**Kick-off: fan-cooled AC spindle motor, 130 mm flange**

Our customer builds small lathes and machining centres and sells them under its own brand. It wants a belt-driven spindle motor made under contract: 20,000 a year, at a works cost of about 300 euros.

**Rating.** 1.1 kW continuous and 3.7 kW short-time at 1,500 rpm; top speed 10,000 rpm, both directions. The customer's vector drive supplies 200 V three-phase, 8 A continuous and 20 A short-time. It brakes the motor electrically. It reads winding temperature, and speed as 5 V sine and cosine signals, 128 periods a turn. Single-phase 200 V is available for cooling.

**Machine interface.** 130 mm square flange; pilot 110 h7, 5 mm high; four 9 mm holes on a 145 mm circle; plain shaft end 28 h6 x 60 mm with an M6 end hole. The motor lies horizontally. Supply leads arrive through an M40 conduit fitting on the left, seen from the shaft end, into a terminal box on top.

**Loads.** Belt pull up to 880 N at the middle of the shaft end, with a 2 kg pulley. Bearings must last 20,000 hours at that pull and an average of 3,000 rpm. Balance G2.5 or better at top speed. People lean on motors: allow 200 N on the terminal box's rear edge and 150 N on the fan guard. No finger may reach the fan.

**Room and mass.** At most 420 mm behind the flange face, 150 mm wide and 135 mm above the shaft axis. At most 25 kg, for a two-person lift.

**Surroundings.** 5 to 40 °C, oily mist and coolant splashes. Winding, bearings and terminals need IP54; the cooling air path may be open.

**Service.** The fan fails first. It must be replaceable with the motor on the machine, and with the terminal box and supply leads in place. The machine leaves 30 mm free below the motor and 150 mm behind it.

Processes and suppliers are open.

The designer's answer:

**1. What the ratings ask**

At 1,500 rpm (157 rad/s), 1.1 kW is 7 N m and 3.7 kW is 23.5 N m. The short-time torque sizes the iron, the continuous torque the cooling, and 10,000 rpm the rotor and its balance. The belt sizes shaft and bearings.

**2. Induction, not magnets**

A permanent-magnet motor would be shorter. But top speed is 6.7 times base speed, so it would need current just to oppose its magnets, a sleeve to hold them, and magnets to pay for. A cage induction motor weakens its field by drawing less magnetising current. I take four poles, which need 333 Hz at top speed; six would need 500 Hz.

The rotor is 69.4 mm in diameter and 160 mm long. At 23.5 N m the shear at its surface is 23.5 / (π/2 × 0.0694² × 0.16) = 19 kPa. A 100 mm stack would need 31 kPa, and the 420 mm of room doesn't force that.

**3. The stack is the body**

A cast casing with a 5 mm wall would take 10 mm off the stack's width and add a large casting. Instead the 130 mm stator sheets form the outside, between two die-cast end plates and two die-cast housings. This serves the cost aim most.

Four M5 tie bolts of class 10.9 run from the flange into the rear housing, with 11.3 mm of thread in the aluminium. At 60% of yield each gives 14.2 mm² × 540 MPa = 7.7 kN. With friction of 0.1 at 58 mm radius, four hold about 180 N m against 23.5. Their heads sink 0.3 mm below the flange face.

The neck behind the flange is round, about 120 mm. It leaves 33 mm behind the flange corners for the mounting bolts and for air to enter.

**4. Cooling at standstill and at 10,000 rpm**

A fan on the shaft would starve the motor at low speed, and its power rises with the cube of speed. A separate 20 W fan blows steadily at 2,800 rpm. It draws air through sixteen ducts in the stator's corners, about 1,700 mm² together. Copper loss is 3 × 0.6 Ω × (7.5 A)² = 101 W cold, and the cage adds about 60 W. Carrying off 200 W with a 15 K rise takes 0.011 m³/s, or 6.5 m/s in the ducts. Hot copper and the cage alone use up those 200 W, and iron loss comes on top. The full loss, and the fan's flow against the ducts' resistance, must be worked out before release. The ducts lie outside the 116 mm spigots, so the winding room stays closed to this air.

**5. Winding and cage**

There are 36 slots, with six coils of 14 turns in series per phase. I estimate 7.5 A at 7 N m and 18 A at 23.5 N m, against the drive's 8 and 20 A. The first margin is too thin for an estimate: the magnetising current needs a proper calculation before the turns are fixed.

The cage is A356, because our foundry pours it. Pure aluminium conducts better, so the 26 bars get 34 mm² each and the rings 117 mm². At 5% slip the cage loses 0.05 × 1,160 W = 58 W. I estimate 690 W at short-time torque, which heats a 5.3 kg rotor by about 17 K a minute. The winding heats faster: 3 × 0.6 Ω × (18 A)² = 583 W in 1.6 kg of copper gives about 56 K in the first minute from cold, and more from hot. We must ask the customer how long 3.7 kW has to last. Pegs on both rings take balancing washers.

**6. Belt pull, shaft and a 0.3 mm air gap**

- **Bearings.** The pull acts 51 mm ahead of the front bearing's middle, and the bearings are 215.5 mm apart. With pulley and rotor weight the front one carries 1,140 N. A 6206 (19.5 kN) then lasts (19.5/1.14)³ = 5,000 million turns, or 27,800 hours at 3,000 rpm. A locknut and a threaded cap hold it both ways. The rear 6205 slides, so the shaft can grow, and a wave washer loads both bearings with 195 N along the shaft, too little beside 1,140 N to shorten the front one's life.
- **Shaft.** It is C45. The weakest section is the 27.7 mm thread relief: 880 N × 43.5 mm / 2,087 mm³ = 18 MPa in bending, with 6 MPa in torsion. Even a notch factor of 3 makes the bending only 55 MPa, against about 200 MPa that C45 endures in rotation: met.
- **Air gap.** Belt pull bows the shaft inside the rotor by less than 0.02 mm, taken as 30 mm thick throughout. The stator's registers and end faces are turned on a mandrel in its own bore, and the spigots fit them H6/k7.
- **Liners.** Between 20 and 100 °C an aluminium seat of 62 mm opens about 0.05 mm more than a steel ring. Both bearings therefore sit in pressed steel liners, bored after pressing.

**7. Speed signal inside the rear housing**

A bought encoder would add length and cost. A steel ring with 128 teeth sits on the shaft's tail, and a magnetoresistive sensor reads it across 0.15 mm. The board shifts on its screws to set that gap. A steel cover keeps the fan's air out.

**8. Terminal box over the fan**

The M40 fitting's nut, 50 mm across flats, needs 58 mm of height inside the box. With a flat floor the box would be about 22 mm taller and pass the 135 mm. Over the round fan housing, the left side of the box can drop beside the barrel. So the box is screwed to the rear housing and overhangs backward.

A hand's 200 N at its rear edge pulls the two front M4 screws with about 255 N each.

**9. Keeping mist out**

A slinger turns in the bearing cap's stepped bore with 0.5 mm of clearance. It doesn't rub, which suits 10,000 rpm. Flat nitrile gaskets seal the box, and metal stops limit their squeeze to a fifth.

**10. How the pieces are made**

- **Die casting, A380:** housings, end plates, box and lid. Fits are machined afterwards; walls are drafted and thick bosses cored.
- **Progressive stamping, M400-50A:** 320 stator and 320 rotor sheets, which interlock in the die.
- **Gravity die casting:** the cage, in the rotor pack.
- **Turning:** shaft, liners, cap, slinger and sensor ring. Shaft, slinger and sensor ring are also ground, and the ring is hobbed.
- **Moulding:** fan housing with its guard, and pickup case.
- **Sheet pressing:** fan stay, guide ring and sensor cover.
- **Others:** tie bolts headed and thread-rolled, stack pins cut and ground, gaskets die-cut, pickup board etched.
- **Bought:** bearings, locknut, wave washer, fan, tooth sensor, thermistor, insulation, wire, terminals, signal socket, grommets and standard screws.

**11. Assembly and cables**

1. Weld the stator pack with its pins, press on the end plates, turn the registers, then wind and varnish.
2. Cast the cage, shrink the core on the shaft, grind the rim and balance.
3. Press and bore the liners. Fit both bearings, the front housing, locknut, cap and slinger to the rotor.
4. Slide the rotor in, and lay the wave washer in the rear housing. Lead the phase and thermistor leads through the rear housing and fit it. Tighten the tie bolts.
5. Fit sensor ring and pickup, then set the gap.
6. Mount the box. Phase leads rise through an 11 mm hole, the sensor cable through a 12 x 6 mm slot.
7. Close the sensor cover. Bring the fan housing in low and raise it, so that its cable enters the box's floor.
8. Connect, test and close the lid.

For fan service, open the lid, free the fan's three cores and its grommet, and undo four hexagon bolts. The fan housing moves 4.5 mm back, 22.5 mm down, then 110 mm back.

**12. Check against the brief**

| Target | Verdict |
|---|---|
| 1.1 / 3.7 kW, 10,000 rpm | To be tested, with the allowed short-time duration |
| 8 / 20 A | To be tested; estimate 7.5 / 18 A |
| Flange, pilot, shaft end, M40 | Met as drawn: 130 mm, four 9 mm holes on 145 mm; 110 h7 x 5 mm; 28 h6 x 60 mm with M6; 40.3 mm opening |
| Speed and temperature signals | 128 periods a turn met; signal quality to be tested |
| Bearing life 20,000 h | Met for fatigue, 27,800 h; grease life to be tested |
| Balance G2.5 | To be tested; we balance to G1 |
| 200 N and 150 N | To be tested |
| Finger safety | Met: 4.8 mm slots, 30 mm from the fan's moving parts |
| 420 x 150 mm, 135 mm above axis | Met: 371.5 x 136 mm, 120 mm |
| 25 kg | Estimate 22 kg; to be weighed |
| 5 to 40 °C, IP54 | To be tested |
| Fan service | Met: 22.5 of 30 mm below, 114.5 of 150 mm behind |
| 20,000 a year | Not shown; press time for 12.8 million sheets to be worked out |
| 300 euros | Not costed, which must be done before tools are ordered; served by the caseless body, die castings, interlocked sheets and built-in speed sensor |

Weak spots that stay open: the A356 cage runs hotter than a pure aluminium one under short-time torque, and must change to pure aluminium if the customer's duration overheats it. Our press frees one piece a stroke, so rotor sheets need their own strip and the stator's bore is scrap. The labyrinth is meant for splashes, which the IP54 test must prove, not for a flooded shaft. The sensor gap is set by hand.

design.py (build123d, millimetres) builds the pieces and their assembly, and ends with product, the parts list, where each made piece names the folder of its shop programs. Its other words: bodies: what moves as one, the first standing still; joins: how the copies of a body hold; joints: a tree, each at 0 in the pose drawn; cables: drawn only; order: each copy with the way it comes from, and how far; show: about six seconds of the product at work; part_of: the larger machine; in_place: wound, tied or threaded where it sits; yearly: how many are made in a year; spec: the ratings, loads, sizes and flows of such a product; drives: what moves each axis; tools: tool points with their payload; tolerances: datums, sizes and fits that matter, by piece. Part 1 of 3:

FILE: design.py
"""Flange-mounted, fan-cooled AC spindle motor: four-pole cage induction machine, 130 frame, 1.1 / 3.7 kW.

Pieces on the motor's axis are drawn with z along it, from the flange toward the fan, and y up.
The terminal box and what it holds are drawn upright.
"""

import functools
import math

from build123d import *


# ---- body, and stations along the axis from the flange face
BODY, BODY_CORNER = 130, 21.5
AXIS_HEIGHT = BODY / 2
NECK_END = 42
PLATE_T = 6
STACK, SHEET = 160, 0.5
SHEETS = round(STACK / SHEET)
STACK_FRONT = NECK_END + PLATE_T
STACK_REAR = STACK_FRONT + STACK
REAR_FRONT, REAR_L = STACK_REAR + PLATE_T, 52
REAR_END = REAR_FRONT + REAR_L
STOCK = 0.5  # machining stock on the die castings
LEAD_IN, M3_CLEAR, M4_CLEAR = 0.5, 3.4, 4.5

FLANGE_T, FLANGE_CLIP = 9, 13
FLANGE_PLATE, FLANGE_RIM, MOUNT_BOSS_D = 5.5, 2.4, 17
MOUNT_PCD, MOUNT_D, MOUNT_MOUTH = 145, 9, 10
PILOT_D, PILOT_BORE, PILOT_H = 109.98, 103, 5
HUB_D, HUB_FACE = 85, 1
RIBS, RIB_W, POCKET_FLOOR = 16, 2.4, 6
FRONT_WEB = 3.2
NECK_D = 119.6
REGISTER_D, SPIGOT_D, SPIGOT_BORE, SPIGOT_L = 116, 116.02, 111.6, 4  # H6/k7: the spigots centre within 0.01
TIE_PCD, TIE_ANGLE, TIE_HOLE, TIE_BOSS_D = 125.5, 21.3, 5.5, 12.2
TIE_SINK_D, TIE_SINK = 10, 5.3
TIE_L, TIE_THREAD, TIE_TAP, TIE_DRILL = 220, 22, 13, 16

# ---- cooling ducts: two shapes, mirrored about each diagonal, as (along it, across it)
DUCTS = [[(60.8, 1.3), (74, 1.3), (74, 10.2), (60.2, 8.2)], [(59.8, 10.7), (74, 12.8), (65.8, 21.8), (57.6, 19)]]
DUCT_R = 1.6

# ---- stator
BORE_D, AIR_GAP, SLOTS = 70, 0.3, 36
SLOT_MOUTH, SLOT_LIP, SLOT_START, SLOT_END = 2.2, 35.8, 36.5, 48
SLOT_NARROW, SLOT_WIDE, SLOT_R = 3.4, 5.4, 2.3
LINER_T, LINER_CUFF, WEDGE_CROWN, WEDGE_LAP = 0.25, 3, 36, 3.5
LOCKS, LOCK_D, LOCK_H, STATOR_LOCK_PCD = 4, 2.5, 0.25, 111  # half-shears, by which the die interlocks the sheets into a pack
PIN_D, PIN_HOLE, PIN_SEAT, PIN_SUNK = 5, 5.1, 4.975, 1
# The core is welded on an expanding mandrel in its bore. Both registers and end faces are then cut on that mandrel, true to the bore and 172 +-0.05 apart.
# With the housings' chuckings, the liners and the rings' play, the rotor runs within 0.03 of the middle: a tenth of the air gap.

# ---- winding
# Six coils in series give 84 turns a phase, 0.6 ohm cold. At 0.75 T, 7 N m takes 7.5 A, and 23.5 N m takes 18 A and 180 V between lines at 1,500 rpm.
# A slot holds 18.6 mm2 of copper in 40 mm2; a group's end turns hold 56 mm2 in 106 mm2.
TURNS, STRANDS, WIRE_D = 14, 3, 0.75
COIL_SIDES = (35, 45, 55)  # degrees from a coil group's middle to its slots
COIL_SPAN, BELT, COIL_RISE, COIL_R, COIL_EDGE = 116, 26.4, 3.5, 53, 2
LOW_TIER, HIGH_TIER = (44.5, 4.5, 17.5), (41, 12.3, 25.5)  # end turns: inner radius, from and to above the stack
LOW_KNUCKLE_R, LOW_KNUCKLE_H = 49, 11.5
PAPER_T, PAPER_PLAY, CORD_D = 0.3, 0.1, 0.8

# ---- rotor
ROTOR_D, CORE_BORE, BARS = BORE_D - 2 * AIR_GAP, 32, 26
SKEW = 360 / SLOTS
ROTOR_LOCK_PCD, CORE_STOCK = 38.5, 0.3  # the pack's interlocks hold its skew; bore and rim are ground after casting
BAR = [(24, -1.2, 1.3), (34.2, -2.35, 1.6), (34.2, 2.35, 1.6), (24, 1.2, 1.3)]
END_RING_BORE, END_RING_D, END_RING_T = 44, 68.8, 10
PEGS, PEG_PCD, PEG_D, PEG_H = 7, 56, 4.2, 4.5
# Ground on its journals, the rotor is balanced in two planes to G1, 2.5 g mm each. A washer on a peg corrects 8 g mm, and is clipped for less.
# How many it takes, and where, differs from rotor to rotor; one is drawn at each end.
BALANCED_PEGS, PEG_HEAD_D, PEG_HEAD_H = (0, 3), 6.4, 1.5

# ---- bearings: bore, outside, width, inner ring's outside
FRONT_BEARING, FRONT_BEARING_AT = (30, 62, 16, 40.4), 13
REAR_BEARING, REAR_BEARING_AT = (25, 52, 15, 33.6), 229
FRONT_SEAT_D, REAR_SEAT_D, LINER_PRESS = 68, 58, 0.09  # 0.04 of it is left at 100 deg C
# Pressing closes a liner's bore to a cone, tightest at the housing's web. So it goes in with stock, and its bore is sized last, true to the housing's spigot.
FRONT_RING_PLAY, REAR_RING_PLAY, LINER_STOCK = 0.01, 0.02, 0.4  # H6 for the locked ring, G6 for the one that slides
FRONT_SHOULDER = FRONT_BEARING_AT + FRONT_BEARING[2]
FRONT_BOSS_END, FRONT_BOSS_BORE = FRONT_SHOULDER + 2.5, 54.5
FRONT_LINER_L, REAR_LINER_L = 15.5, 18
NUT_THREAD, NUT_D, NUT_W = 30, 45, 7  # locknut KM6 to DIN 981
NUT_AT = FRONT_BEARING_AT - NUT_W
FINE_PITCH, RELIEF_W = 1.5, 2.65
WAVE_D, WAVE_BORE, WAVE_T, WAVE_ROOM, WAVE_PRELOAD = 51, 42, 0.7, 2.5, 0.2
WAVE_FREE = 4  # three waves, 130 N/mm: 195 N on the bearings, 160 to 230 N over the lengths' tolerances

# ---- shaft; its end is 28 x 60 with an M6 centre hole to DIN 332
SHAFT_D, SHAFT_L = 28, 60
FRONT_CENTRE = 7
END_TAP, END_DRILL, REAR_CENTRE = 16, 20, 5
SLINGER_SEAT_D, SLINGER_SEAT_AT = 28.2, 1  # the slinger passes freely over the output end, and the locknut over this seat
NUT_START, COLLAR_D, SHRINK, JOURNAL_FIT = 6.2, 38, 0.05, 0.01
WAIST_D, TAIL_D, RING_SEAT_D, SHAFT_END = 30, 23, 20, 261.5
FLATS, FLATS_W = 19, 8  # a spanner holds the shaft against the locknut

# ---- limits to ISO 286, from the nominal size, of the fits that are drawn inside their band
PILOT_H7, SPIGOT_K7, JOURNAL_K5 = (-0.035, 0), (0.003, 0.038), (0.002, 0.011)
FRONT_LINER_H6, REAR_LINER_G6 = (0, 0.019), (0.01, 0.029)
PILOT_RUN_OUT, RUN_OUT = 0.04, 0.025  # of the pilot, and of the liners' seats and bores, to the spigots

# ---- bearing cap and slinger
CAP_THREAD, CAP_FACE = 75, 3.8
CAP_NOSE_D, CAP_RECESS_D, CAP_PIN_PCD, CAP_PIN_D, CAP_PIN_DEPTH = 61.5, 54, 58.5, 3, 4
SLINGER_D, SLINGER_FACE = 62, -0.5
SLINGER_STEPS = [(52, 0.3), (45, 0.9), (38, 1.6)]  # diameter and station of each dished step
SLINGER_HUB_D, SLINGER_PRESS, SEAL_GAP = 52, 0.03, 0.5
PULLER_D, PULLER_GAP = 56, 2  # a puller's toes reach behind the rim

# ---- rear housing, from its joint face
REAR_WEB_FRONT, REAR_WEB_BACK = 32.5, 36
REAR_BOSS_FRONT, REAR_BOSS_D, REAR_HOLE_D = 14, 66, 27
SENSOR_ROOM_D = 113
SIDE_POCKET, WINDING_POCKET, SENSOR_POCKET = (-25, 17), 61.6, 60.2  # across a side; out from the axis
SEAT_HEIGHT = 64.3  # milled seat of the terminal box, above the axis
# Each way passes its finished lead, and a slit grommet is clipped round the lead afterwards.
LEAD_AT, LEAD_HOLE = 239.5, 11  # ring lugs, 8 wide, one at a time
SIGNAL_AT, SIGNAL_HOLE, SIGNAL_SLOT = 257.5, 6, 12  # JST GH plug of six ways, 8.8 x 4.2
THERMISTOR_WAY, THERMISTOR_HOLE = (29, 39), 7  # JST GH plug of two ways, 5.6 across corners
FAN_SCREW = (57.5, 42)  # low enough to come out under the terminal box's sump
M4_TAP, M4_DRILL = 9, 11
FOOT_TAP, FOOT_DRILL, PICKUP_TAP, PICKUP_DRILL = 8.1, 9.2, 6.2, 7

# ---- speed sensor
TEETH, MODULE, RING_AT, RING_W, RING_PULLER_PCD = 128, 0.4, 254, 7, 36
RING_D = MODULE * (TEETH + 2)
SENSOR_GAP, SENSOR = 0.15, (5.6, 3.6, 3.6)
BOARD_W, BOARD_H, BOARD_T, BOARD_EDGE = 42, 22, 1.6, 26.6
BOARD_HOLE = 3.7  # the board shifts 0.35 each way on its screws, to set the gap with a feeler
PICKUP_SCREWS, THERMISTOR_PLUG = [(-17, 32.5), (17, 32.5)], (14.5, 43)
PICKUP_PAD, CASE_WALL, CASE_PAD, CASE_H = 1.5, 1.8, 0.7, 6
CASE_AT = REAR_FRONT + REAR_WEB_BACK + PICKUP_PAD
BOARD_AT = CASE_AT + CASE_WALL + CASE_PAD
COVER_D, COVER_T, COVER_SCREW = 118, 1.2, (55.5, -12)

# ---- fan housing, from its front face
COLLAR_L, FAN_HOUSING_L, BARREL_D, BARREL_END_D, BARREL_EDGE = 22, 104, 128.6, 126.8, 7
FAN_WALL = 2.6
GRILLE_RINGS, GRILLE_START, GRILLE_SLOT, GRILLE_PITCH, GRILLE_SPOKES = 6, 10, 4.8, 7, 8
GRILLE_RIB_W, GRILLE_RIB_H, GRILLE_HUB_R = 1.7, 4, 6
STAY_SEAT, STAY_PCD, STAY_PILOT = 82, 113, 2.9
FAN_LEAD_AT, FAN_LEAD_HOLE, FAN_CABLE_D, FAN_CORE_D = 354, 9, 5.4, 1.8  # the hole passes the cable's ring lugs

# ---- fan, stay and guide ring
STAY_T, STAY_HUB_D, STAY_ARM, STAY_D, STAY_HOLE = 2, 54, 11, 121, 3.8
FAN_PCD, OUTLET_D, OUTLET_H, STAY_LEAD_HOLE = 40, 12, 9, 13
TONGUE_W, TONGUE_NECK, TONGUE_HEAD, TONGUE_END = 9, 40, 15, 45
CABLE_TIE_AT, CABLE_TIE_W, CABLE_TIE_T = 37, 2.5, 1
GUIDE_T, GUIDE_BORE, GUIDE_INLET, GUIDE_H, GUIDE_R = 0.8, 98.5, 90, 27, 2.5
FAN_D, FAN_HUB_D, FAN_L, FAN_BASE, BLADES = 94, 50, 34, 5, 7
STAY_AT = REAR_END + STAY_SEAT - STAY_T

# ---- terminal box, from the middle of its base plane
BOX_Y, BOX_W, BOX_L, BOX_H = 295.5, 123, 139, 45
BOX_WALL, BOX_UNDERSIDE = 3, 3.5
BASE_GASKET_T, LID_GASKET_T, LID_GASKET_W = 2, 2, 4
FOOT_STOP, FOOT_STOP_D, LID_STOP = 1.6, 8.4, 1.6  # the screws clamp on metal, which leaves each gasket squeezed by a fifth
BASE_GASKET_W = 3.1  # a frame this narrow is squeezed by 1.2 kN, a tenth of what the four foot screws give
LID_STOP_IN, LID_GASKET_IN = 2.2, 2.7  # from a lid screw toward the room
BOX_Z = AXIS_HEIGHT + SEAT_HEIGHT + FOOT_STOP
LID_SCREWS, POST_D, POST_FOOT_D, POST_STEP = (119, 135), 11, 9, 25
LID_TAP, LID_DRILL, POST_CORE_D, POST_CORE_TOP = 10, 15, 6.8, 25
FOOT_W, FOOT_FRONT, FOOT_REAR = 78, 214.5 - BOX_Y, 265 - BOX_Y
LIP_T, SPOT_FACE_D = 3.7, 9
FOOT_SCREWS = [(x, y - BOX_Y) for y in (219.5, 256) for x in (-31, 31)]
ENTRY_D, ENTRY_Y, ENTRY_Z = 40.3, 32, 13  # takes a conduit fitting with an M40 gland thread to IEC 60423; the wall is flat for 58 round it, for a locknut of 50 across flats
ENTRY_SEAT_D, ENTRY_T = 48, 7  # the fitting's seat stands proud of the lid's skirt
SUMP_FRONT, SUMP_RAKE, SUMP_DEPTH, SUMP_FLAT, SUMP_TOP = 0.5, 9.5, 19, -47, -22
BOX_DRAFT, ROOM_DRAFT = 1, 1.3
LID_T, LID_H, LID_ROOM, LID_SKIRT, LID_WASHER_T = 2.5, 11, 0.9, 2.1, 1.2
LID_Z = BOX_Z + BOX_H + LID_STOP
FLOOR = BOX_UNDERSIDE + BOX_WALL

# ---- in the terminal box
PAD_H, PAD_TAP, PAD_DRILL, FLOOR_RIB_H = 16, 8.7, 10.8, 8
BLOCK_AT, BLOCK_W, BLOCK_L, BLOCK_BASE, BLOCK_H, BLOCK_FIX = (-8, 9), 26, 78, 8, 17, 68
WAYS, WAY_PITCH, LINK_SCREWS, LINK_T, LUG_T, LUG_L = 5, 11, 14, 3, 0.8, 16
PLUG_AT, PLUG, PLUG_FIX, PLUG_EAR = (-47, -38), (12, 18, 14), 27, 3
BARRIER_T, GUARD_T, GUARD_LEG, GUARD_BARB = 1.8, 1, 5, 0.5
EARTH_AT, EARTH_ANGLE, SUPPLY_EARTH_AT, FAN_EARTH_AT = (-42, -7), -60, (47, 20), (44, FAN_LEAD_AT - BOX_Y)
WASHER_T, LOCK_WASHER_T, FAN_WASHER_T = 0.8, 0.5, 0.4
LEAD_WINDOW, SIGNAL_WINDOW = 16, (17, 10)
GROMMET_LIP, GROMMET_BARB, GROMMET_SLIT = 1.5, 0.8, 0.1

# ---- warning label, on the upper left chamfer
LABEL_AT, LABEL_L, LABEL_W, LABEL_T = 165, 84, 7, 0.2


def polar(radius, angle):
    return radius * math.cos(math.radians(angle)), radius * math.sin(math.radians(angle))


def ring_of(diameter, start, count=4):
    return [polar(diameter / 2, start + 360 * k / count) for k in range(count)]


def turned_by(points, angle):
    c, s = polar(1, angle)
    return [(x * c - y * s, x * s + y * c, *rest) for x, y, *rest in points]


def slope(depth, angle):
    return depth * math.tan(math.radians(angle))


def core_draft(depth):
    """Degrees that an aluminium die casting needs on a core."""
    return 10 / math.sqrt(depth)


def octagon(width, corner, radius=0):
    half = width / 2
    return [p for k in range(4) for p in turned_by([(half, half - corner, radius), (half - corner, half, radius)], 90 * k)]


def outline(points, plane=Plane.XY):
    """A face through corners (u, v) or (u, v, radius)."""
    area = sum(a[0] * b[1] - a[1] * b[0] for a, b in zip(points, points[1:] + points[:1]))
    with BuildSketch(plane) as face:
        Polygon(*[p[:2] for p in (points if area > 0 else points[::-1])], align=None)
        for u, v, *radius in points:
            if any(radius):
                fillet(face.vertices().sort_by_distance((u, v, 0))[0], radius[0])
    return face.sketch


def half_section(points):
    """The face to revolve about z, through (radius, z)."""
    return outline(points, Plane.XZ)


def duct_core(points, start, end, draft):
    """A core along z through rounded corners, which narrows from start."""
    face = outline(points, Plane.XY.offset(start))
    with BuildSketch(Plane.XY.offset(end)) as tip:
        add(outline(points))
        offset(amount=-slope(abs(end - start), draft))
    with BuildPart() as core:
        loft([face, tip.sketch], ruled=True)
    return core.part


def drilled(size, tap, drill, depth):
    """A blind hole down from z = 0, threaded to the depth tap, with the point of its carbide drill."""
    thread = [(size / 2, 0), (size / 2, -tap), (drill / 2, -tap)] if tap else [(drill / 2, 0)]
    with BuildPart() as hole:
        revolve(half_section([(0, 0), *thread, (drill / 2, -depth), (0, -depth - slope(drill / 2, 20))]), Axis.Z)
    return hole.part


def core_pin(d, start, end, draft):
    """A round pin along z that narrows from d at start."""
    with BuildPart() as pin:
        revolve(half_section([(0, start), (d / 2, start), (d / 2 - slope(abs(end - start), draft), end), (0, end)]), Axis.Z)
    return pin.part


TIE_BOLTS, STACK_PINS = ring_of(TIE_PCD, TIE_ANGLE), ring_of(TIE_PCD, -TIE_ANGLE)
MOUNT_HOLES, STAY_SCREWS = ring_of(MOUNT_PCD, 45), ring_of(STAY_PCD, 45)
FAN_SCREWS = [(x * FAN_SCREW[0], y * FAN_SCREW[1]) for x, y in ((1, 1), (-1, 1), (-1, -1), (1, -1))]
STATOR_LOCKS, ROTOR_LOCKS, RING_PULLER_HOLES = ring_of(STATOR_LOCK_PCD, 0, LOCKS), ring_of(ROTOR_LOCK_PCD, 0, LOCKS), ring_of(RING_PULLER_PCD, 0, 2)
PEG_PLACES, RING_FACES = ring_of(PEG_PCD, 0, PEGS), ((-END_RING_T, -1), (STACK + END_RING_T, 1))
FAN_FIXINGS, COVER_SCREWS = ring_of(FAN_PCD, 45), [turned_by([COVER_SCREW], 90 * k)[0] for k in range(4)]
SLOT_ANGLES = [(k + 0.5) * 360 / SLOTS for k in range(SLOTS)]
DUCT_OUTLINES = [turned_by([(u, side * v, DUCT_R) for u, v in duct], 45 + 90 * k) for k in range(4) for duct in DUCTS for side in (1, -1)]
SLOT_SIDE = [(BORE_D / 2 - 1, SLOT_MOUTH / 2), (SLOT_LIP, SLOT_MOUTH / 2), (SLOT_START, SLOT_NARROW / 2), (SLOT_END, SLOT_WIDE / 2, SLOT_R)]
SLOT = SLOT_SIDE + [(u, -v, *r) for u, v, *r in SLOT_SIDE[::-1]]
POSTS = [(x * LID_SCREWS[0] / 2, y * LID_SCREWS[1] / 2) for x in (-1, 1) for y in (-1, 1)]
BLOCK_SCREWS = [(BLOCK_AT[0], BLOCK_AT[1] + side * BLOCK_FIX / 2) for side in (-1, 1)]
M4_PADS = [*BLOCK_SCREWS, EARTH_AT, SUPPLY_EARTH_AT, FAN_EARTH_AT]
PLUG_SCREWS = [(PLUG_AT[0], PLUG_AT[1] + side * PLUG_FIX / 2) for side in (-1, 1)]
WAY_Y = [(k - (WAYS - 1) / 2) * WAY_PITCH for k in range(WAYS)]


# ================================================================ housings
@functools.cache
def front_casting():
    rim, hub, web = PILOT_BORE / 2, HUB_D / 2, POCKET_FLOOR + FRONT_WEB
    neck_end, spigot_end = NECK_END + STOCK, NECK_END + SPIGOT_L + STOCK
    thread, seat = (CAP_THREAD - 1.1 * FINE_PITCH) / 2 - 0.3, FRONT_SEAT_D / 2 - 0.3
    with BuildPart() as part:
        extrude(outline(octagon(BODY, FLANGE_CLIP, 1), Plane.XY.offset(-STOCK)), FLANGE_T + STOCK, taper=1.6)
        # its back is hollow inside a rim, with a boss under each mounting bolt
        extrude(outline(octagon(BODY - 2 * FLANGE_RIM, FLANGE_CLIP - 1, 1.5), Plane.XY.offset(FLANGE_T)), FLANGE_PLATE - FLANGE_T, taper=5, mode=Mode.SUBTRACT)
        with BuildSketch(Plane.XY.offset(FLANGE_PLATE)):
            with PolarLocations(MOUNT_PCD / 2, 4, 45):
                Circle(MOUNT_BOSS_D / 2)
        extrude(amount=FLANGE_T - FLANGE_PLATE, taper=5)
        # pilot, neck and spigot
        revolve(half_section([(0, -PILOT_H - STOCK), (PILOT_D / 2 + 0.4, -PILOT_H - STOCK), (PILOT_D / 2 + 0.65, 0), (NECK_D / 2, FLANGE_PLATE),
                              (NECK_D / 2 - 0.55, neck_end), (SPIGOT_D / 2 + 0.6, neck_end), (SPIGOT_D / 2 + 0.4, spigot_end), (0, spigot_end)]), Axis.Z)
        # a boss along each side for its tie bolt
        with BuildSketch(Plane.XY.offset(FLANGE_PLATE)):
            with PolarLocations(TIE_PCD / 2 - 3, 4, TIE_ANGLE):
                SlotCenterToCenter(6, TIE_BOSS_D)
        extrude(amount=neck_end - FLANGE_PLATE, taper=0.8)
        # room for the end turns, round the bearing boss
        revolve(half_section([(0, spigot_end), (SPIGOT_BORE / 2, spigot_end), (SPIGOT_BORE / 2 - 1, web - 4, 0.8), (rim - 0.2, web, 1), (hub - 1.2, web, 1), (hub - 1.5, FRONT_BEARING_AT + 1, 2),
                              (seat + 4.8, FRONT_BEARING_AT + 4, 2), (seat + 4.2, FRONT_BOSS_END, 2), (0, FRONT_BOSS_END)]), Axis.Z, mode=Mode.SUBTRACT)
        # the channel inside the pilot, and the cored bearing bore
        revolve(half_section([(0, -PILOT_H - STOCK), (rim + 0.2, -PILOT_H - STOCK), (rim - 0.5, POCKET_FLOOR, 1), (hub + 0.4, POCKET_FLOOR, 1), (hub, HUB_FACE),
                              (thread, HUB_FACE), (thread - 0.55, FRONT_BEARING_AT - STOCK), (seat, FRONT_BEARING_AT - STOCK), (seat - 0.65, FRONT_SHOULDER - STOCK),
                              (FRONT_BOSS_BORE / 2 + 0.3, FRONT_SHOULDER - STOCK), (FRONT_BOSS_BORE / 2, FRONT_BOSS_END), (0, FRONT_BOSS_END)]), Axis.Z, mode=Mode.SUBTRACT)
        with BuildSketch(Plane.XY.offset(POCKET_FLOOR + 0.5)):
            with PolarLocations((rim + hub) / 2, RIBS):
                Rectangle(rim - hub + 3, RIB_W + 2 * slope(POCKET_FLOOR + 0.5 - HUB_FACE, 4))
        extrude(amount=HUB_FACE - POCKET_FLOOR - 0.5, taper=4)
        # cored holes
        with Locations(*TIE_BOLTS):
            add(core_pin(TIE_SINK_D - 0.6, -STOCK, TIE_SINK - STOCK, 4), mode=Mode.SUBTRACT)
            add(core_pin(TIE_HOLE + 2.1, neck_end, TIE_SINK - STOCK, 1.6), mode=Mode.SUBTRACT)
        with Locations(*MOUNT_HOLES):
            add(core_pin(MOUNT_D - 0.5, -STOCK, FLANGE_T, 3.2), mode=Mode.SUBTRACT)
    return part.part


def make_front_housing():
    pilot, spigot, end = PILOT_D / 2, SPIGOT_D / 2, NECK_END + SPIGOT_L
    thread, seat, relief = CAP_THREAD / 2, FRONT_SEAT_D / 2, FRONT_BEARING_AT - RELIEF_W
    with BuildPart() as part:
        add(front_casting())
        # flange face and pilot
        revolve(half_section([(0, -PILOT_H), (pilot - LEAD_IN, -PILOT_H), (pilot, LEAD_IN - PILOT_H), (pilot, 0, 0.4), (BODY, 0), (BODY, -10), (0, -10)]), Axis.Z, mode=Mode.SUBTRACT)
        # spigot
        revolve(half_section([(0, end), (spigot - LEAD_IN, end), (spigot, end - LEAD_IN), (spigot, NECK_END, 0.4), (BODY, NECK_END), (BODY, end + 5), (0, end + 5)]), Axis.Z, mode=Mode.SUBTRACT)
        # the cap's thread with its relief, and the liner's seat
        revolve(half_section([(0, 0), (thread, 0), (thread, relief), (thread + 0.15, relief), (thread + 0.15, FRONT_BEARING_AT), (seat + LEAD_IN, FRONT_BEARING_AT),
                              (seat, FRONT_BEARING_AT + LEAD_IN), (seat, FRONT_SHOULDER, 0.4), (0, FRONT_SHOULDER)]), Axis.Z, mode=Mode.SUBTRACT)
        with Locations(Plane.XY.reverse()):
            with Locations(*[(x, -y) for x, y in MOUNT_HOLES]):
                CounterSinkHole(MOUNT_D / 2, MOUNT_MOUTH / 2, FLANGE_T + 1, 90)
            with Locations(*[(x, -y) for x, y in TIE_BOLTS]):
                Hole(TIE_SINK_D / 2, TIE_SINK)
    return part.part


def rear_ducts():
    """The stator's ducts as (front outline, rear outline, where they meet); they give way to the screws of the fan housing and the terminal box."""
    inner, outer = DUCTS
    top = [outer[0], (70.3, 12.3), (62, 20.5), outer[3]]
    at_screw = [(inner, [*inner[:2], (74, 6.4), inner[3]]), (outer, [outer[0], (71, 16), *outer[2:]])]
    ducts = []
    for k in range(4):
        screw_side = 1 if k % 2 else -1
        shapes = [(screw_side, ends, REAR_L - M4_DRILL - 2) for ends in at_screw] + [(-screw_side, (duct, duct), REAR_L / 2) for duct in (inner, top if k < 2 else outer)]
        for side, ends, waist in shapes:
            ducts.append((*[turned_by([(u, side * v, DUCT_R) for u, v in end], 45 + 90 * k) for end in ends], waist))
    return ducts


def side_pockets(reach, grow=0):
    """A pocket in each side, from the tie bolt's boss to the next corner's ducts."""
    low, high = SIDE_POCKET
    return [turned_by([(45, low - grow), (reach + grow, low - grow, 2.5), (reach + grow, high + grow, 2.5), (45, high + grow)], 90 * k) for k in range(4)]


@functools.cache
def rear_casting():
    front, back, spigot_end = -STOCK, REAR_L + STOCK, -SPIGOT_L - STOCK
    seat, boss = REAR_SEAT_D / 2 - 0.3, REAR_BOSS_D / 2
    with BuildPart() as part:
        extrude(outline(octagon(BODY, BODY_CORNER, 1), Plane.XY.offset(front)), back - front, taper=0.7)
        add(core_pin(SPIGOT_D + 1.2, front, spigot_end, 3))
        # winding room and sensor room, each with its side pockets
        add(core_pin(SPIGOT_BORE, spigot_end, REAR_WEB_FRONT, 1.6), mode=Mode.SUBTRACT)
        add(core_pin(SENSOR_ROOM_D, back, REAR_WEB_BACK, 2.4), mode=Mode.SUBTRACT)
        for reach, start, end, draft in ((WINDING_POCKET, spigot_end, REAR_WEB_FRONT, 1.6), (SENSOR_POCKET, back, REAR_WEB_BACK, 2.4)):
            for pocket in side_pockets(reach):
                extrude(outline(pocket, Plane.XY.offset(start)), end - start, taper=draft, mode=Mode.SUBTRACT)
        # bearing boss and its ribs
        revolve(half_section([(0, REAR_BOSS_FRONT), (boss - 0.4, REAR_BOSS_FRONT, 1), (boss + 0.3, REAR_WEB_FRONT - 1), (boss + 1.3, REAR_WEB_FRONT), (0, REAR_WEB_FRONT)]), Axis.Z)
        with BuildSketch(Plane.XY.offset(REAR_WEB_FRONT)):
            with PolarLocations(44, 4, 45):
                Rectangle(25, 3)
        extrude(amount=-5, taper=4.5)
        revolve(half_section([(0, REAR_BOSS_FRONT), (seat, REAR_BOSS_FRONT), (seat - 0.7, REAR_WEB_FRONT - STOCK), (REAR_HOLE_D / 2 + 0.35, REAR_WEB_FRONT - STOCK),
                              (REAR_HOLE_D / 2, REAR_WEB_BACK), (0, REAR_WEB_BACK)]), Axis.Z, mode=Mode.SUBTRACT)
        # pads for the pickup, bosses for the cover, and the thermistor's way
        with Locations(*PICKUP_SCREWS):
            add(core_pin(8, REAR_WEB_BACK, REAR_WEB_BACK + PICKUP_PAD, 10))
        with BuildSketch(Plane.XY.offset(REAR_WEB_BACK)):
            for k, at in enumerate(COVER_SCREWS):
                with Locations(Pos(*at) * Rot(0, 0, 90 * k) * Pos(1.2, 0)):
                    SlotCenterToCenter(2.4, 8.6)
        extrude(amount=back - REAR_WEB_BACK, taper=2.4)
        with Locations(THERMISTOR_WAY):
            add(core_pin(THERMISTOR_HOLE + 0.6, REAR_WEB_BACK, REAR_WEB_FRONT, 5), mode=Mode.SUBTRACT)
        # cores that keep the bosses thin
        with Locations(*TIE_BOLTS):
            add(core_pin(3.9, front, TIE_TAP, 2.6), mode=Mode.SUBTRACT)
            add(core_pin(7.6, back, TIE_DRILL + 3, 1.7), mode=Mode.SUBTRACT)
        with Locations(*COVER_SCREWS, *FAN_SCREWS):
            add(core_pin(3.1, back, REAR_L - M4_TAP, 3.1), mode=Mode.SUBTRACT)
        # air ducts, cored from both ends
        add([duct_core(duct, front, waist, core_draft(waist - front)) for duct, _, waist in rear_ducts()], mode=Mode.SUBTRACT)
        add([duct_core(duct, back, waist, core_draft(back - waist)) for _, duct, waist in rear_ducts()], mode=Mode.SUBTRACT)
    return part.part


def make_rear_housing():
    spigot, seat = SPIGOT_D / 2, REAR_SEAT_D / 2
    top = Plane((0, SEAT_HEIGHT, 0), x_dir=(1, 0, 0), z_dir=(0, 1, 0))
    with BuildPart() as part:
        add(rear_casting())
        # joint face and spigot, liner's seat, rear face, seat of the terminal box
        revolve(half_section([(0, -SPIGOT_L), (spigot - LEAD_IN, -SPIGOT_L), (spigot, LEAD_IN - SPIGOT_L), (spigot, 0, 0.4), (BODY, 0), (BODY, -10), (0, -10)]), Axis.Z, mode=Mode.SUBTRACT)
        revolve(half_section([(0, REAR_BOSS_FRONT - 1), (seat + LEAD_IN + 1, REAR_BOSS_FRONT - 1), (seat, REAR_BOSS_FRONT + LEAD_IN), (seat, REAR_WEB_FRONT, 0.4), (0, REAR_WEB_FRONT)]), Axis.Z, mode=Mode.SUBTRACT)
        split(bisect_by=Plane.XY.offset(REAR_L), keep=Keep.BOTTOM)
        split(bisect_by=top, keep=Keep.BOTTOM)
        with Locations(*TIE_BOLTS):
            add(drilled(5, TIE_TAP, 4.2, TIE_DRILL), rotation=(180, 0, 0), mode=Mode.SUBTRACT)
        with Locations(*[(*p, REAR_L) for p in FAN_SCREWS + COVER_SCREWS]):
            add(drilled(4, M4_TAP, 3.3, M4_DRILL), mode=Mode.SUBTRACT)
        with Locations(*[(*p, REAR_WEB_BACK + PICKUP_PAD) for p in PICKUP_SCREWS]):
            add(drilled(3, PICKUP_TAP, 2.5, PICKUP_DRILL), mode=Mode.SUBTRACT)
        with Locations(top):
            with Locations(*[(x, REAR_FRONT - BOX_Y - y) for x, y in FOOT_SCREWS]):
                add(drilled(4, FOOT_TAP, 3.3, FOOT_DRILL), mode=Mode.SUBTRACT)
            with Locations((0, REAR_FRONT - LEAD_AT)):
                Hole(LEAD_HOLE / 2, 9)
        with BuildSketch(top):
            with Locations((0, REAR_FRONT - SIGNAL_AT)):
                SlotOverall(SIGNAL_SLOT, SIGNAL_HOLE)
        extrude(amount=-7, mode=Mode.SUBTRACT)
    return part.part


# ================================================================ stator
@functools.cache
def plate_casting():
    front, back = -STOCK, PLATE_T + STOCK
    with BuildPart() as part:
        extrude(outline(octagon(BODY, BODY_CORNER, 1), Plane.XY.offset(back)), front - back, taper=1.8)
        add(core_pin(REGISTER_D - 0.6, front, back, 3.7), mode=Mode.SUBTRACT)
        add([duct_core(duct, front, back, 3.7) for duct in DUCT_OUTLINES], mode=Mode.SUBTRACT)
        with Locations(*TIE_BOLTS):
            add(core_pin(TIE_HOLE + 0.9, front, back, 3.7), mode=Mode.SUBTRACT)
    return part.part


def make_end_plate():
    bore = REGISTER_D / 2
    with BuildPart() as part:
        add(plate_casting())
        revolve(half_section([(0, -1), (BODY, -1), (BODY, 0), (bore + LEAD_IN, 0), (bore, LEAD_IN), (bore, PLATE_T - LEAD_IN), (bore + LEAD_IN, PLATE_T),
                              (BODY, PLATE_T), (BODY, PLATE_T + 1), (0, PLATE_T + 1)]), Axis.Z, mode=Mode.SUBTRACT)
        with Locations(*STACK_PINS):
            Hole(PIN_SEAT / 2)
    return part.part


def interlocks(places, z):
    """The slugs that the die pushes half through a sheet: each leaves a pit below and stands as a peg above."""
    with BuildPart() as slugs:
        with Locations(*[(*at, z) for at in places]):
            Cylinder(LOCK_D / 2, LOCK_H, align=(Align.CENTER, Align.CENTER, Align.MIN))
    return slugs.part


def make_stator_lamination():
    with BuildPart() as part:
        with BuildSketch():
            add(outline(octagon(BODY, BODY_CORNER, 1)))
            Circle(BORE_D / 2, mode=Mode.SUBTRACT)
            with PolarLocations(0, SLOTS, SLOT_ANGLES[0]):
                add(outline(SLOT), mode=Mode.SUBTRACT)
            add([outline(duct) for duct in DUCT_OUTLINES], mode=Mode.SUBTRACT)
            with Locations(*TIE_BOLTS):
                Circle(TIE_HOLE / 2, mode=Mode.SUBTRACT)
            with Locations(*STACK_PINS):
                Circle(PIN_HOLE / 2, mode=Mode.SUBTRACT)
        extrude(amount=SHEET)
        add(interlocks(STATOR_LOCKS, 0), mode=Mode.SUBTRACT)
        add(interlocks(STATOR_LOCKS, SHEET))
    return part.part


def make_stack_pin():
    with BuildPart() as part:
        Cylinder(PIN_D / 2, STACK + 2 * (PLATE_T - PIN_SUNK), align=(Align.CENTER, Align.CENTER, Align.MIN))
        chamfer(part.edges().filter_by(GeomType.CIRCLE), LEAD_IN)
    return part.part


def slot_side(radius, inset):
    """A point on the slot's flank, or so far inside it."""
    return radius, (SLOT_NARROW + (SLOT_WIDE - SLOT_NARROW) * (radius - SLOT_START) / (SLOT_END - SLOT_START)) / 2 - inset


def slot_bottom(inset):
    return (*slot_side(SLOT_END - inset, inset), SLOT_R - inset)


def both_sides(side):
    return outline(side + [(u, -v, *r) for u, v, *r in side[::-1]])


def make_slot_liner():
    with BuildPart() as part:
        with BuildSketch(Plane.XY.offset(-LINER_CUFF)):
            add(both_sides([slot_side(SLOT_START, 0), slot_bottom(0)]))
            add(both_sides([slot_side(SLOT_START, LINER_T), slot_bottom(LINER_T)]), mode=Mode.SUBTRACT)
        extrude(amount=STACK + 2 * LINER_CUFF)
    return part.part


def wire_room():
    """What liner and wedge leave of a slot."""
    lap = SLOT_START + WEDGE_LAP
    return both_sides([(WEDGE_CROWN + LINER_T, SLOT_MOUTH / 2), slot_side(SLOT_START + 0.1, 2 * LINER_T), slot_side(lap, 2 * LINER_T), slot_side(lap, LINER_T), slot_bottom(LINER_T)])


def make_slot_wedge():  # a U that closes the slot's mouth, with its legs lapped inside the liner's
    with BuildPart() as part:
        with BuildSketch(Plane.XY.offset(-LINER_CUFF)):
            add(both_sides([(WEDGE_CROWN, SLOT_MOUTH / 2 + 0.15), slot_side(SLOT_START, LINER_T), slot_side(SLOT_START + WEDGE_LAP, LINER_T)]))
            add(wire_room(), mode=Mode.SUBTRACT)
        extrude(amount=STACK + 2 * LINER_CUFF)
    return part.part


def arc_of(section, start, span):
    """A section through (radius, z), swept round the axis."""
    with BuildPart() as arc:
        revolve(half_section(section).rotate(Axis.Z, start), Axis.Z, span)
    return arc.part


def coil_group(bundle, knuckle):
    """Three concentric coils: six slot sides, a knuckle at each end of each belt, and the end turns between them."""
    with BuildPart() as part:
        with BuildSketch(Plane.XY.offset(-COIL_RISE - 0.5)):
            for angle in COIL_SIDES:
                add([wire_room().rotate(Axis.Z, side * angle) for side in (1, -1)])
        extrude(amount=STACK + 2 * COIL_RISE + 1)
        for face, way in ((0, -1), (STACK, 1)):
            for section, middle, span in ((bundle, 0, COIL_SPAN), (knuckle, COIL_SIDES[1], BELT), (knuckle, -COIL_SIDES[1], BELT)):
                add(arc_of([(r, face + way * h, *rest) for r, h, *rest in section], middle - span / 2, span))
    return part.part


def make_low_coil_group():  # its end turns are pushed outward
    inner, low, high = LOW_TIER
    return coil_group([(inner, low, COIL_EDGE), (COIL_R, low, COIL_EDGE), (COIL_R, high, COIL_EDGE), (inner, high, COIL_EDGE)],
                      [(WEDGE_CROWN, COIL_RISE), (LOW_KNUCKLE_R, COIL_RISE), (LOW_KNUCKLE_R, LOW_KNUCKLE_H), (37.5, LOW_KNUCKLE_H, COIL_EDGE)])


def make_high_coil_group():  # its end turns rise inside the low ones and lie over them
    inner, low, high = HIGH_TIER
    wall, shelf = LOW_TIER[0] - PAPER_T - 2 * PAPER_PLAY, LOW_TIER[2] + PAPER_T
    return coil_group([(inner, low, 1), (wall, low), (wall, shelf), (COIL_R, shelf, COIL_EDGE), (COIL_R, high, COIL_EDGE), (inner, high, COIL_EDGE)],
                      [(WEDGE_CROWN, COIL_RISE), (wall, COIL_RISE), (wall, shelf), (inner, shelf), (WEDGE_CROWN, 7, COIL_EDGE)])


def make_phase_separator():
    outer, foot, shelf, step = LOW_TIER[0] - PAPER_PLAY, LOW_TIER[1] - PAPER_PLAY, LOW_TIER[2], HIGH_TIER[1] - PAPER_PLAY
    inner, rim, toe, base, lip = outer - PAPER_T, COIL_R - PAPER_PLAY, LOW_KNUCKLE_R + 0.5, LINER_CUFF + 0.2, HIGH_TIER[0] - 1.4
    hood = [(outer, shelf), (rim, shelf), (rim, shelf + PAPER_T), (inner, shelf + PAPER_T)]
    flap, crossing = 0.4, COIL_SIDES[1] - BELT / 2 - 0.1  # degrees
    beside_knuckle = [(WEDGE_CROWN, base), (toe, base), (toe, foot), (outer, foot), (outer, step), (WEDGE_CROWN, step)]
    papers = [
        # round a low group's end turns, where the high groups' knuckles rise past them; then over the low knuckles, which the high groups cross
        (hood + [(inner, foot - PAPER_T), (toe, foot - PAPER_T), (toe, foot), (outer, foot)], -crossing, 2 * crossing),
        (hood + [(inner, step), (lip, step), (lip, step - PAPER_T), (outer, step - PAPER_T)], crossing, 120 - 2 * crossing),
        # flaps between neighbours: low and high, high and high, low and low
        (beside_knuckle, -crossing, flap), (beside_knuckle, crossing - flap, flap),
        ([(WEDGE_CROWN, base), (outer, base), *hood[:2], (rim, HIGH_TIER[2]), (HIGH_TIER[0], HIGH_TIER[2]), (HIGH_TIER[0], shelf), (WEDGE_CROWN, 8)], -flap / 2, flap),
        ([(WEDGE_CROWN, base), (rim, base), *hood[2:], (inner, step), (WEDGE_CROWN, step)], 60 - flap / 2, flap),
    ]
    with BuildPart() as part:
        for section, start, span in papers:
            with PolarLocations(0, 3):
                add(arc_of(section, start, span))
    return part.part


def make_lacing():
    def loop(out):
        inner, outer, low, high = HIGH_TIER[0] - out, COIL_R + out, LOW_TIER[1] - PAPER_PLAY - PAPER_T - out, HIGH_TIER[2] + out
        return outline([(r, h, COIL_EDGE + out) for r, h in ((inner, low), (outer, low), (outer, high), (inner, high))])
    with BuildPart() as part:
        with BuildSketch(Plane.XZ):
            add(loop(CORD_D))
            add(loop(0), mode=Mode.SUBTRACT)
        extrude(amount=CORD_D, both=True)
    return part.part


def make_thermistor():
    with BuildPart() as part:
        Box(4, 10, 2.4, align=(Align.CENTER, Align.CENTER, Align.MIN))
        fillet(part.edges().filter_by(Axis.Y).group_by(Axis.Z)[-1], 1.2)
    return part.part


# ================================================================ rotor
def make_rotor_lamination():
    with BuildPart() as part:
        with BuildSketch():
            Circle(ROTOR_D / 2)
            Circle(CORE_BORE / 2, mode=Mode.SUBTRACT)
            with PolarLocations(0, BARS):
                add(outline(BAR), mode=Mode.SUBTRACT)
        extrude(amount=SHEET)
        add(interlocks(ROTOR_LOCKS, 0), mode=Mode.SUBTRACT)
        add(interlocks(ROTOR_LOCKS, SHEET))
    return part.part


@functools.cache
def skewed_bar():
    with BuildPart() as bar:
        loft([outline(turned_by(BAR, SKEW * k / 2), Plane.XY.offset(STACK * k / 2)) for k in range(3)])
    return bar.part


def end_rings():
    """Both rings as cast, with the pegs that take balancing washers."""
    inner, outer = END_RING_BORE / 2, END_RING_D / 2
    with BuildPart() as part:
        for top, way in RING_FACES:
            face = top - way * END_RING_T
            revolve(half_section([(inner, face), (outer, face), (outer - 0.6, top, 1), (inner + 0.8, top, 1)]), Axis.Z)
            with Locations(*PEG_PLACES):
                add(core_pin(PEG_D, top, top + way * PEG_H, 3))
    return part.part


@functools.cache
def cage_casting():
    with BuildPart() as part:
        add(end_rings())
        with PolarLocations(0, BARS):
            add(skewed_bar())
    return part.part


def make_rotor_cage():  # a peg that carries a washer is riveted over it
    with BuildPart() as part:
        add(cage_casting())
        for peg, (top, way) in zip(BALANCED_PEGS, RING_FACES):
            neck, head = top + way * WASHER_T, top + way * (WASHER_T + PEG_HEAD_H)
            with Locations(PEG_PLACES[peg]):
                add(core_pin(PEG_HEAD_D, neck, top + way * PEG_H, 0), mode=Mode.SUBTRACT)
                add(core_pin(PEG_HEAD_D, neck, head, 10))
    return part.part


def shaft_steps():
    """From the output end: diameter, the station where it ends, and whether it is ground."""
    relief = FRONT_BEARING_AT + 0.5
    return [(SHAFT_D, SLINGER_SEAT_AT, True), (SLINGER_SEAT_D, NUT_START, True), (NUT_THREAD, relief - RELIEF_W, False), (NUT_THREAD - 2.3, relief, False),
            (FRONT_BEARING[0] + JOURNAL_FIT, FRONT_SHOULDER, True), (COLLAR_D, STACK_FRONT, False), (CORE_BORE + SHRINK, STACK_REAR + 2, True), (WAIST_D, REAR_BEARING_AT, False),
            (REAR_BEARING[0] + JOURNAL_FIT, REAR_BEARING_AT + REAR_BEARING[2] + 1, True), (TAIL_D, RING_AT, False), (RING_SEAT_D + 0.03, SHAFT_END, True)]


def make_shaft():
    steps, start = shaft_steps(), -SHAFT_L
    side = [(SHAFT_D / 2 - 0.8, start), (SHAFT_D / 2, start + 0.8)]
    for k, ((d, z, _), (after, _, _)) in enumerate(zip(steps, steps[1:] + [(0, 0, 0)])):
        edge = 0 if k in (0, 2, 3) else 0.4
        side += [(d / 2, z), (after / 2 - edge, z), (after / 2, z + edge)] if after > d else [(d / 2, z - edge), (d / 2 - edge, z), (after / 2, z)]
    with BuildPart() as part:
        revolve(half_section([(0, start), *dict.fromkeys(side)]), Axis.Z)
        with Locations((0, 0, start)):
            add(drilled(6, END_TAP, 5, END_DRILL), rotation=(180, 0, 0), mode=Mode.SUBTRACT)
        with Locations(*[(0, side * (FLATS / 2 + 2), RING_AT) for side in (1, -1)]):
            Box(TAIL_D, 4, FLATS_W, align=(Align.CENTER, Align.CENTER, Align.MAX), mode=Mode.SUBTRACT)
        # centres, 60 degrees
        add(core_pin(FRONT_CENTRE, start, start + 3, 30), mode=Mode.SUBTRACT)
        revolve(half_section([(0, SHAFT_END), (REAR_CENTRE / 2, SHAFT_END), (0, SHAFT_END - slope(REAR_CENTRE / 2, 60))]), Axis.Z, mode=Mode.SUBTRACT)
    return part.part


# ================================================================ bearings and seals
def sleeve(bore, outside, length, edge):
    with BuildPart() as part:
        with BuildSketch():
            Circle(outside / 2)
            Circle(bore / 2, mode=Mode.SUBTRACT)
        extrude(amount=length)
        chamfer(part.edges().filter_by(GeomType.CIRCLE), edge)
    return part.part


def make_front_liner():
    return sleeve(FRONT_BEARING[1] + FRONT_RING_PLAY, FRONT_SEAT_D + LINER_PRESS, FRONT_LINER_L, LEAD_IN)


def make_rear_liner():
    return sleeve(REAR_BEARING[1] + REAR_RING_PLAY, REAR_SEAT_D + LINER_PRESS, REAR_LINER_L, LEAD_IN)


def make_inner_ring(bore, outside, width, land):
    with BuildPart() as part:
        add(sleeve(bore, land, width, 0.5))
        with Locations((0, 0, width / 2)):
            Torus((bore + outside) / 4, width / 4 + 0.15, mode=Mode.SUBTRACT)
    return part.part


def make_outer_ring(bore, outside, width, land):  # with its balls and seals
    inner, outer, seal = land / 2 + 0.3, outside / 2, outside / 2 - 4.3
    with BuildPart() as part:
        revolve(half_section([(inner, 0.5), (seal, 0.5), (seal, 0), (outer, 0, 1), (outer, width, 1), (seal, width), (seal, width - 0.5), (inner, width - 0.5)]), Axis.Z)
        with Locations((0, 0, width / 2)):
            Torus((bore + outside) / 4, width / 4 + 0.1)
    return part.part


def make_locknut():
    bore, outer = NUT_THREAD / 2, NUT_D / 2
    with BuildPart() as part:
        revolve(half_section([(bore, 0), (outer, 0), (outer, NUT_W - 2), (19, NUT_W), (bore, NUT_W)]), Axis.Z)
        with PolarLocations(outer, 4):
            Box(4, 5, 3 * NUT_W, mode=Mode.SUBTRACT)
    return part.part


def make_wave_washer():
    height = WAVE_ROOM + WAVE_PRELOAD - WAVE_T
    inner, outer = (Edge.make_spline([(*polar(d / 2, a), height * (1 - polar(1, 3 * a)[0]) / 2) for a in range(0, 360, 10)], periodic=True) for d in (WAVE_BORE, WAVE_D))
    with BuildPart() as part:
        for start in (0, 0.5):
            add(Solid.extrude(Face.make_surface_from_curves(inner.trim(start, start + 0.5), outer.trim(start, start + 0.5)), (0, 0, WAVE_T)))
    return part.part


def cap_section():
    """From the cap's face: the threaded rim, the nose on the outer ring, and the stepped bore of the labyrinth."""
    rim, nose, bore, step = CAP_THREAD / 2, CAP_NOSE_D / 2, NUT_D / 2 + SEAL_GAP, SLINGER_HUB_D / 2 + SEAL_GAP
    length, depth = FRONT_BEARING_AT - CAP_FACE, NUT_AT + SEAL_GAP - CAP_FACE
    return [(rim - 1, 0), (rim, 1), (rim, length - 2), (rim - 1, length - 1), (nose, length - 1), (nose, length), (CAP_RECESS_D / 2, length),
            (CAP_RECESS_D / 2, length - 1), (bore, length - 1), (bore, depth), (step, depth), (step, 0)]


def make_bearing_cap():
    with BuildPart() as part:
        revolve(half_section(cap_section()), Axis.Z)
        with PolarLocations(CAP_PIN_PCD / 2, 2):  # for a pin spanner
            add(drilled(0, 0, CAP_PIN_D, CAP_PIN_DEPTH), rotation=(180, 0, 0), mode=Mode.SUBTRACT)
    return part.part


def slinger_section():
    """At the motor's stations: the outside from front to back, then the bore and the dished face from back to front. Its hub stops on the locknut."""
    rim, hub, bore, back = SLINGER_D / 2, SLINGER_HUB_D / 2, (SLINGER_SEAT_D - SLINGER_PRESS) / 2, CAP_FACE - SEAL_GAP
    dish, z = [], SLINGER_FACE
    for d, deeper in SLINGER_STEPS:
        dish += [(d / 2, z), (d / 2 - (deeper - z), deeper)]
        z = deeper
    ledge = [(r, CAP_FACE - PULLER_GAP) for r in (rim, PULLER_D / 2)]
    outside = [(rim - 0.5, SLINGER_FACE), (rim, SLINGER_FACE + 0.5), *ledge, (PULLER_D / 2, back), (hub, back), (hub, NUT_AT)]
    return outside, [(bore + 0.4, NUT_AT), (bore, NUT_AT - 0.4), (bore, z), *dish[::-1]]


def make_slinger():
    outside, inside = slinger_section()
    with BuildPart() as part:
        revolve(half_section(outside + inside), Axis.Z)
    return part.part


# ================================================================ speed sensor
def make_sensor_ring():
    pitch = MODULE * TEETH / 2
    half = lambda r: math.degrees((math.pi * MODULE / 4 - slope(r - pitch, 20)) / pitch)
    root, tip = pitch - 1.25 * MODULE, pitch + MODULE
    with BuildPart() as part:
        with BuildSketch():
            Polygon(*[polar(r, 360 * k / TEETH + side * half(r)) for k in range(TEETH) for r, side in ((root, -1), (tip, -1), (tip, 1), (root, 1))], align=None)
            Circle(RING_SEAT_D / 2, mode=Mode.SUBTRACT)
        extrude(amount=RING_W)
        chamfer(part.edges().filter_by(GeomType.CIRCLE), LEAD_IN)
        with Locations(*RING_PULLER_HOLES):  # M4, for a puller
            Hole(2)
    return part.part

def make_pickup_case():
    width, depth = BOARD_W + 2 * CASE_WALL + 1, BOARD_H + CASE_WALL + 0.5
    with BuildPart() as part:
        with BuildSketch():
            with Locations((0, BOARD_EDGE + depth / 2)):
                RectangleRounded(width, depth, 2)
        extrude(amount=CASE_H, taper=1)
        # open toward the ring; the rim is low where the plugs go in
        with BuildSketch(Plane.XY.offset(CASE_WALL)):
            with Locations((0, BOARD_EDGE)):
                RectangleRounded(BOARD_W + 0.8, 2 * BOARD_H + 0.8, 1)
        extrude(amount=CASE_H, taper=-1, mode=Mode.SUBTRACT)
        with BuildSketch(Plane.XY.offset(CASE_WALL + CASE_PAD + 1)):
            with Locations((0, BOARD_EDGE + BOARD_H)):
                Rectangle(BOARD_W - 6, 8)
        extrude(amount=CASE_H, taper=-2, mode=Mode.SUBTRACT)
        with Locations(*PICKUP_SCREWS):
            add(core_pin(7.5, CASE_WALL, CASE_WALL + CASE_PAD, 5))
            add(core_pin(3.6, CASE_WALL + CASE_PAD, 0, 2), mode=Mode.SUBTRACT)
    return part.part


def make_pickup_board():
    with BuildPart() as part:
        with BuildSketch():
            with Locations((0, BOARD_EDGE + BOARD_H / 2)):
                Rectangle(BOARD_W, BOARD_H)
            with Locations(*PICKUP_SCREWS):
                Circle(BOARD_HOLE / 2, mode=Mode.SUBTRACT)
        extrude(amount=BOARD_T)
    return part.part


def make_tooth_sensor():
    with BuildPart() as part:
        Box(*SENSOR, align=(Align.CENTER, Align.MIN, Align.MIN))
    return part.part


def make_sensor_cover():  # its tabs centre the fan housing
    with BuildPart() as part:
        with BuildSketch() as plan:
            Circle(COVER_D / 2)
            add([outline(tab) for tab in side_pockets(SENSOR_POCKET, 2)])
            fillet([v for v in plan.vertices() if abs(math.hypot(v.X, v.Y) - COVER_D / 2) < 0.01], 1)
            with Locations(*COVER_SCREWS):
                Circle(M4_CLEAR / 2, mode=Mode.SUBTRACT)
        extrude(amount=COVER_T)
    return part.part


# ================================================================ fan
@functools.cache
def fan_housing_moulding():
    root, end, back = BARREL_D / 2, BARREL_END_D / 2, FAN_HOUSING_L - FAN_WALL
    with BuildPart() as part:
        extrude(outline(octagon(BODY, BODY_CORNER, 4)), COLLAR_L, taper=1)
        chamfer(part.edges().group_by(Axis.Z)[-1], 1)
        revolve(half_section([(0, COLLAR_L - 4), (root, COLLAR_L - 4), (end, FAN_HOUSING_L, BARREL_EDGE), (0, FAN_HOUSING_L)]), Axis.Z)
        extrude(outline(octagon(BODY - 2 * FAN_WALL, BODY_CORNER - 0.6 * FAN_WALL, 1.5)), COLLAR_L - FAN_WALL, taper=1, mode=Mode.SUBTRACT)
        revolve(half_section([(0, COLLAR_L - 4), (root - FAN_WALL, COLLAR_L - 4), (end - FAN_WALL, back, BARREL_EDGE - FAN_WALL), (0, back)]), Axis.Z, mode=Mode.SUBTRACT)
        # the guard: rings and spokes in the end wall
        for k in range(GRILLE_RINGS):
            r = GRILLE_START + k * GRILLE_PITCH
            revolve(half_section([(r + 0.1, back), (r + GRILLE_SLOT - 0.1, back), (r + GRILLE_SLOT, FAN_HOUSING_L), (r, FAN_HOUSING_L)]), Axis.Z, mode=Mode.SUBTRACT)
        with BuildSketch(Plane.XY.offset(back)):
            with PolarLocations(GRILLE_START + GRILLE_RINGS * GRILLE_PITCH / 2 - 1, GRILLE_SPOKES):
                Rectangle(GRILLE_RINGS * GRILLE_PITCH + 1, 3)
        extrude(amount=FAN_WALL, taper=2)
        # a rib behind each spoke, from a hub ring to the wall
        reach = end - FAN_WALL + 0.5
        with BuildSketch(Plane.XY.offset(back)):
            Circle(GRILLE_HUB_R + GRILLE_RIB_W / 2)
            Circle(GRILLE_HUB_R - GRILLE_RIB_W / 2, mode=Mode.SUBTRACT)
        extrude(amount=-GRILLE_RIB_H, taper=1.5)
        with BuildSketch(Plane.XY.offset(back)):
            with PolarLocations((GRILLE_HUB_R + reach) / 2, GRILLE_SPOKES):
                Rectangle(reach - GRILLE_HUB_R, GRILLE_RIB_W)
        extrude(amount=-GRILLE_RIB_H, taper=1.5)
        # bosses for its own screws and for the stay's, each tied to the wall
        with BuildSketch(Plane.XY.offset(COLLAR_L - FAN_WALL)):
            with Locations(*[(x + math.copysign(0.75, x), y) for x, y in FAN_SCREWS]):
                SlotCenterToCenter(1.5, 8.8)
        extrude(amount=FAN_WALL - COLLAR_L, taper=0.6)
        with BuildSketch(Plane.XY.offset(back + 0.2)):
            with PolarLocations(STAY_PCD / 2, 4, 45):
                Circle(3.6)
            with PolarLocations(STAY_PCD / 2 + 3.4, 4, 45):
                Rectangle(3.2, 2.2)
        extrude(amount=STAY_SEAT - back - 0.2, taper=0.6)
        with Locations(*FAN_SCREWS):
            add(core_pin(4.95, COLLAR_L, 0, 0.6), mode=Mode.SUBTRACT)
        with Locations(*STAY_SCREWS):
            add(core_pin(STAY_PILOT + 0.1, STAY_SEAT, back - 1, 0.5), mode=Mode.SUBTRACT)
    return part.part


def make_fan_housing():
    with BuildPart() as part:
        add(fan_housing_moulding())
        with Locations(Plane((0, BARREL_D / 2, FAN_LEAD_AT - REAR_END), z_dir=(0, 1, 0))):  # for the fan's cable
            Hole(FAN_LEAD_HOLE / 2, 6)
    return part.part


def stay_outline():
    """Four arms, and between the upper two a tongue to which the fan's cable is tied."""
    corner, arm, hub = STAY_D / 2 - 0.3, STAY_ARM / 2, STAY_HUB_D / 2
    arms = [p for k in range(4) for p in turned_by([(hub, -arm, 4), (corner, -arm, 4), (corner, arm, 4), (hub, arm, 4)], 135 + 90 * k)]
    tongue = [(TONGUE_W / 2, arms[0][1], 3), (TONGUE_W / 2, TONGUE_NECK, 1), (TONGUE_HEAD / 2, TONGUE_NECK, 1.5), (TONGUE_HEAD / 2, TONGUE_END, 2)]
    return arms + tongue + [(-x, y, r) for x, y, r in tongue[::-1]]


def make_fan_stay():
    with BuildPart() as part:
        with BuildSketch():
            add(outline(stay_outline()))
            with Locations(*STAY_SCREWS):
                Circle(STAY_HOLE / 2, mode=Mode.SUBTRACT)
            with Locations(*FAN_FIXINGS):
                Circle(M3_CLEAR / 2, mode=Mode.SUBTRACT)
            Circle(STAY_LEAD_HOLE / 2, mode=Mode.SUBTRACT)
        extrude(amount=STAY_T)
    return part.part


def make_cable_tie():  # round the stay's tongue and the cable on it
    def loop(out):
        side, top = TONGUE_W / 2 + out, STAY_T + FAN_CABLE_D + out
        half = [(side, -out, out), (side, STAY_T + out / 8), (FAN_CABLE_D / 2 + out * 0.8, top, FAN_CABLE_D / 3 + out)]
        return outline(half + [(-x, z, *r) for x, z, *r in half[::-1]])
    with BuildPart() as part:
        with BuildSketch(Plane.XZ):
            add(loop(CABLE_TIE_T))
            with Locations((TONGUE_W / 2 + 2.5, STAY_T + 1)):
                Rectangle(5, 4)
            add(loop(0), mode=Mode.SUBTRACT)
        extrude(amount=CABLE_TIE_W / 2, both=True)
    return part.part


def guide_faces(inner, outer):
    """The guide ring's two faces, hollow side first, from the radius inner out to the radius outer; the flange lies on z = 0."""
    wall, lean = GUIDE_BORE / 2, 0.5
    hollow = [(inner, GUIDE_H - GUIDE_T), (wall - lean, GUIDE_H - GUIDE_T, GUIDE_R), (wall, 0, GUIDE_R + GUIDE_T), (outer, 0)]
    proud = [(inner, GUIDE_H), (wall - lean + GUIDE_T, GUIDE_H, GUIDE_R + GUIDE_T), (wall + GUIDE_T, GUIDE_T, GUIDE_R), (outer, GUIDE_T)]
    return hollow, proud


def make_guide_ring():
    hollow, proud = guide_faces(GUIDE_INLET / 2, STAY_D / 2)
    with BuildPart() as part:
        revolve(half_section(hollow + proud[::-1]), Axis.Z)
        with Locations(*STAY_SCREWS):
            Hole(STAY_HOLE / 2, 2)
    return part.part
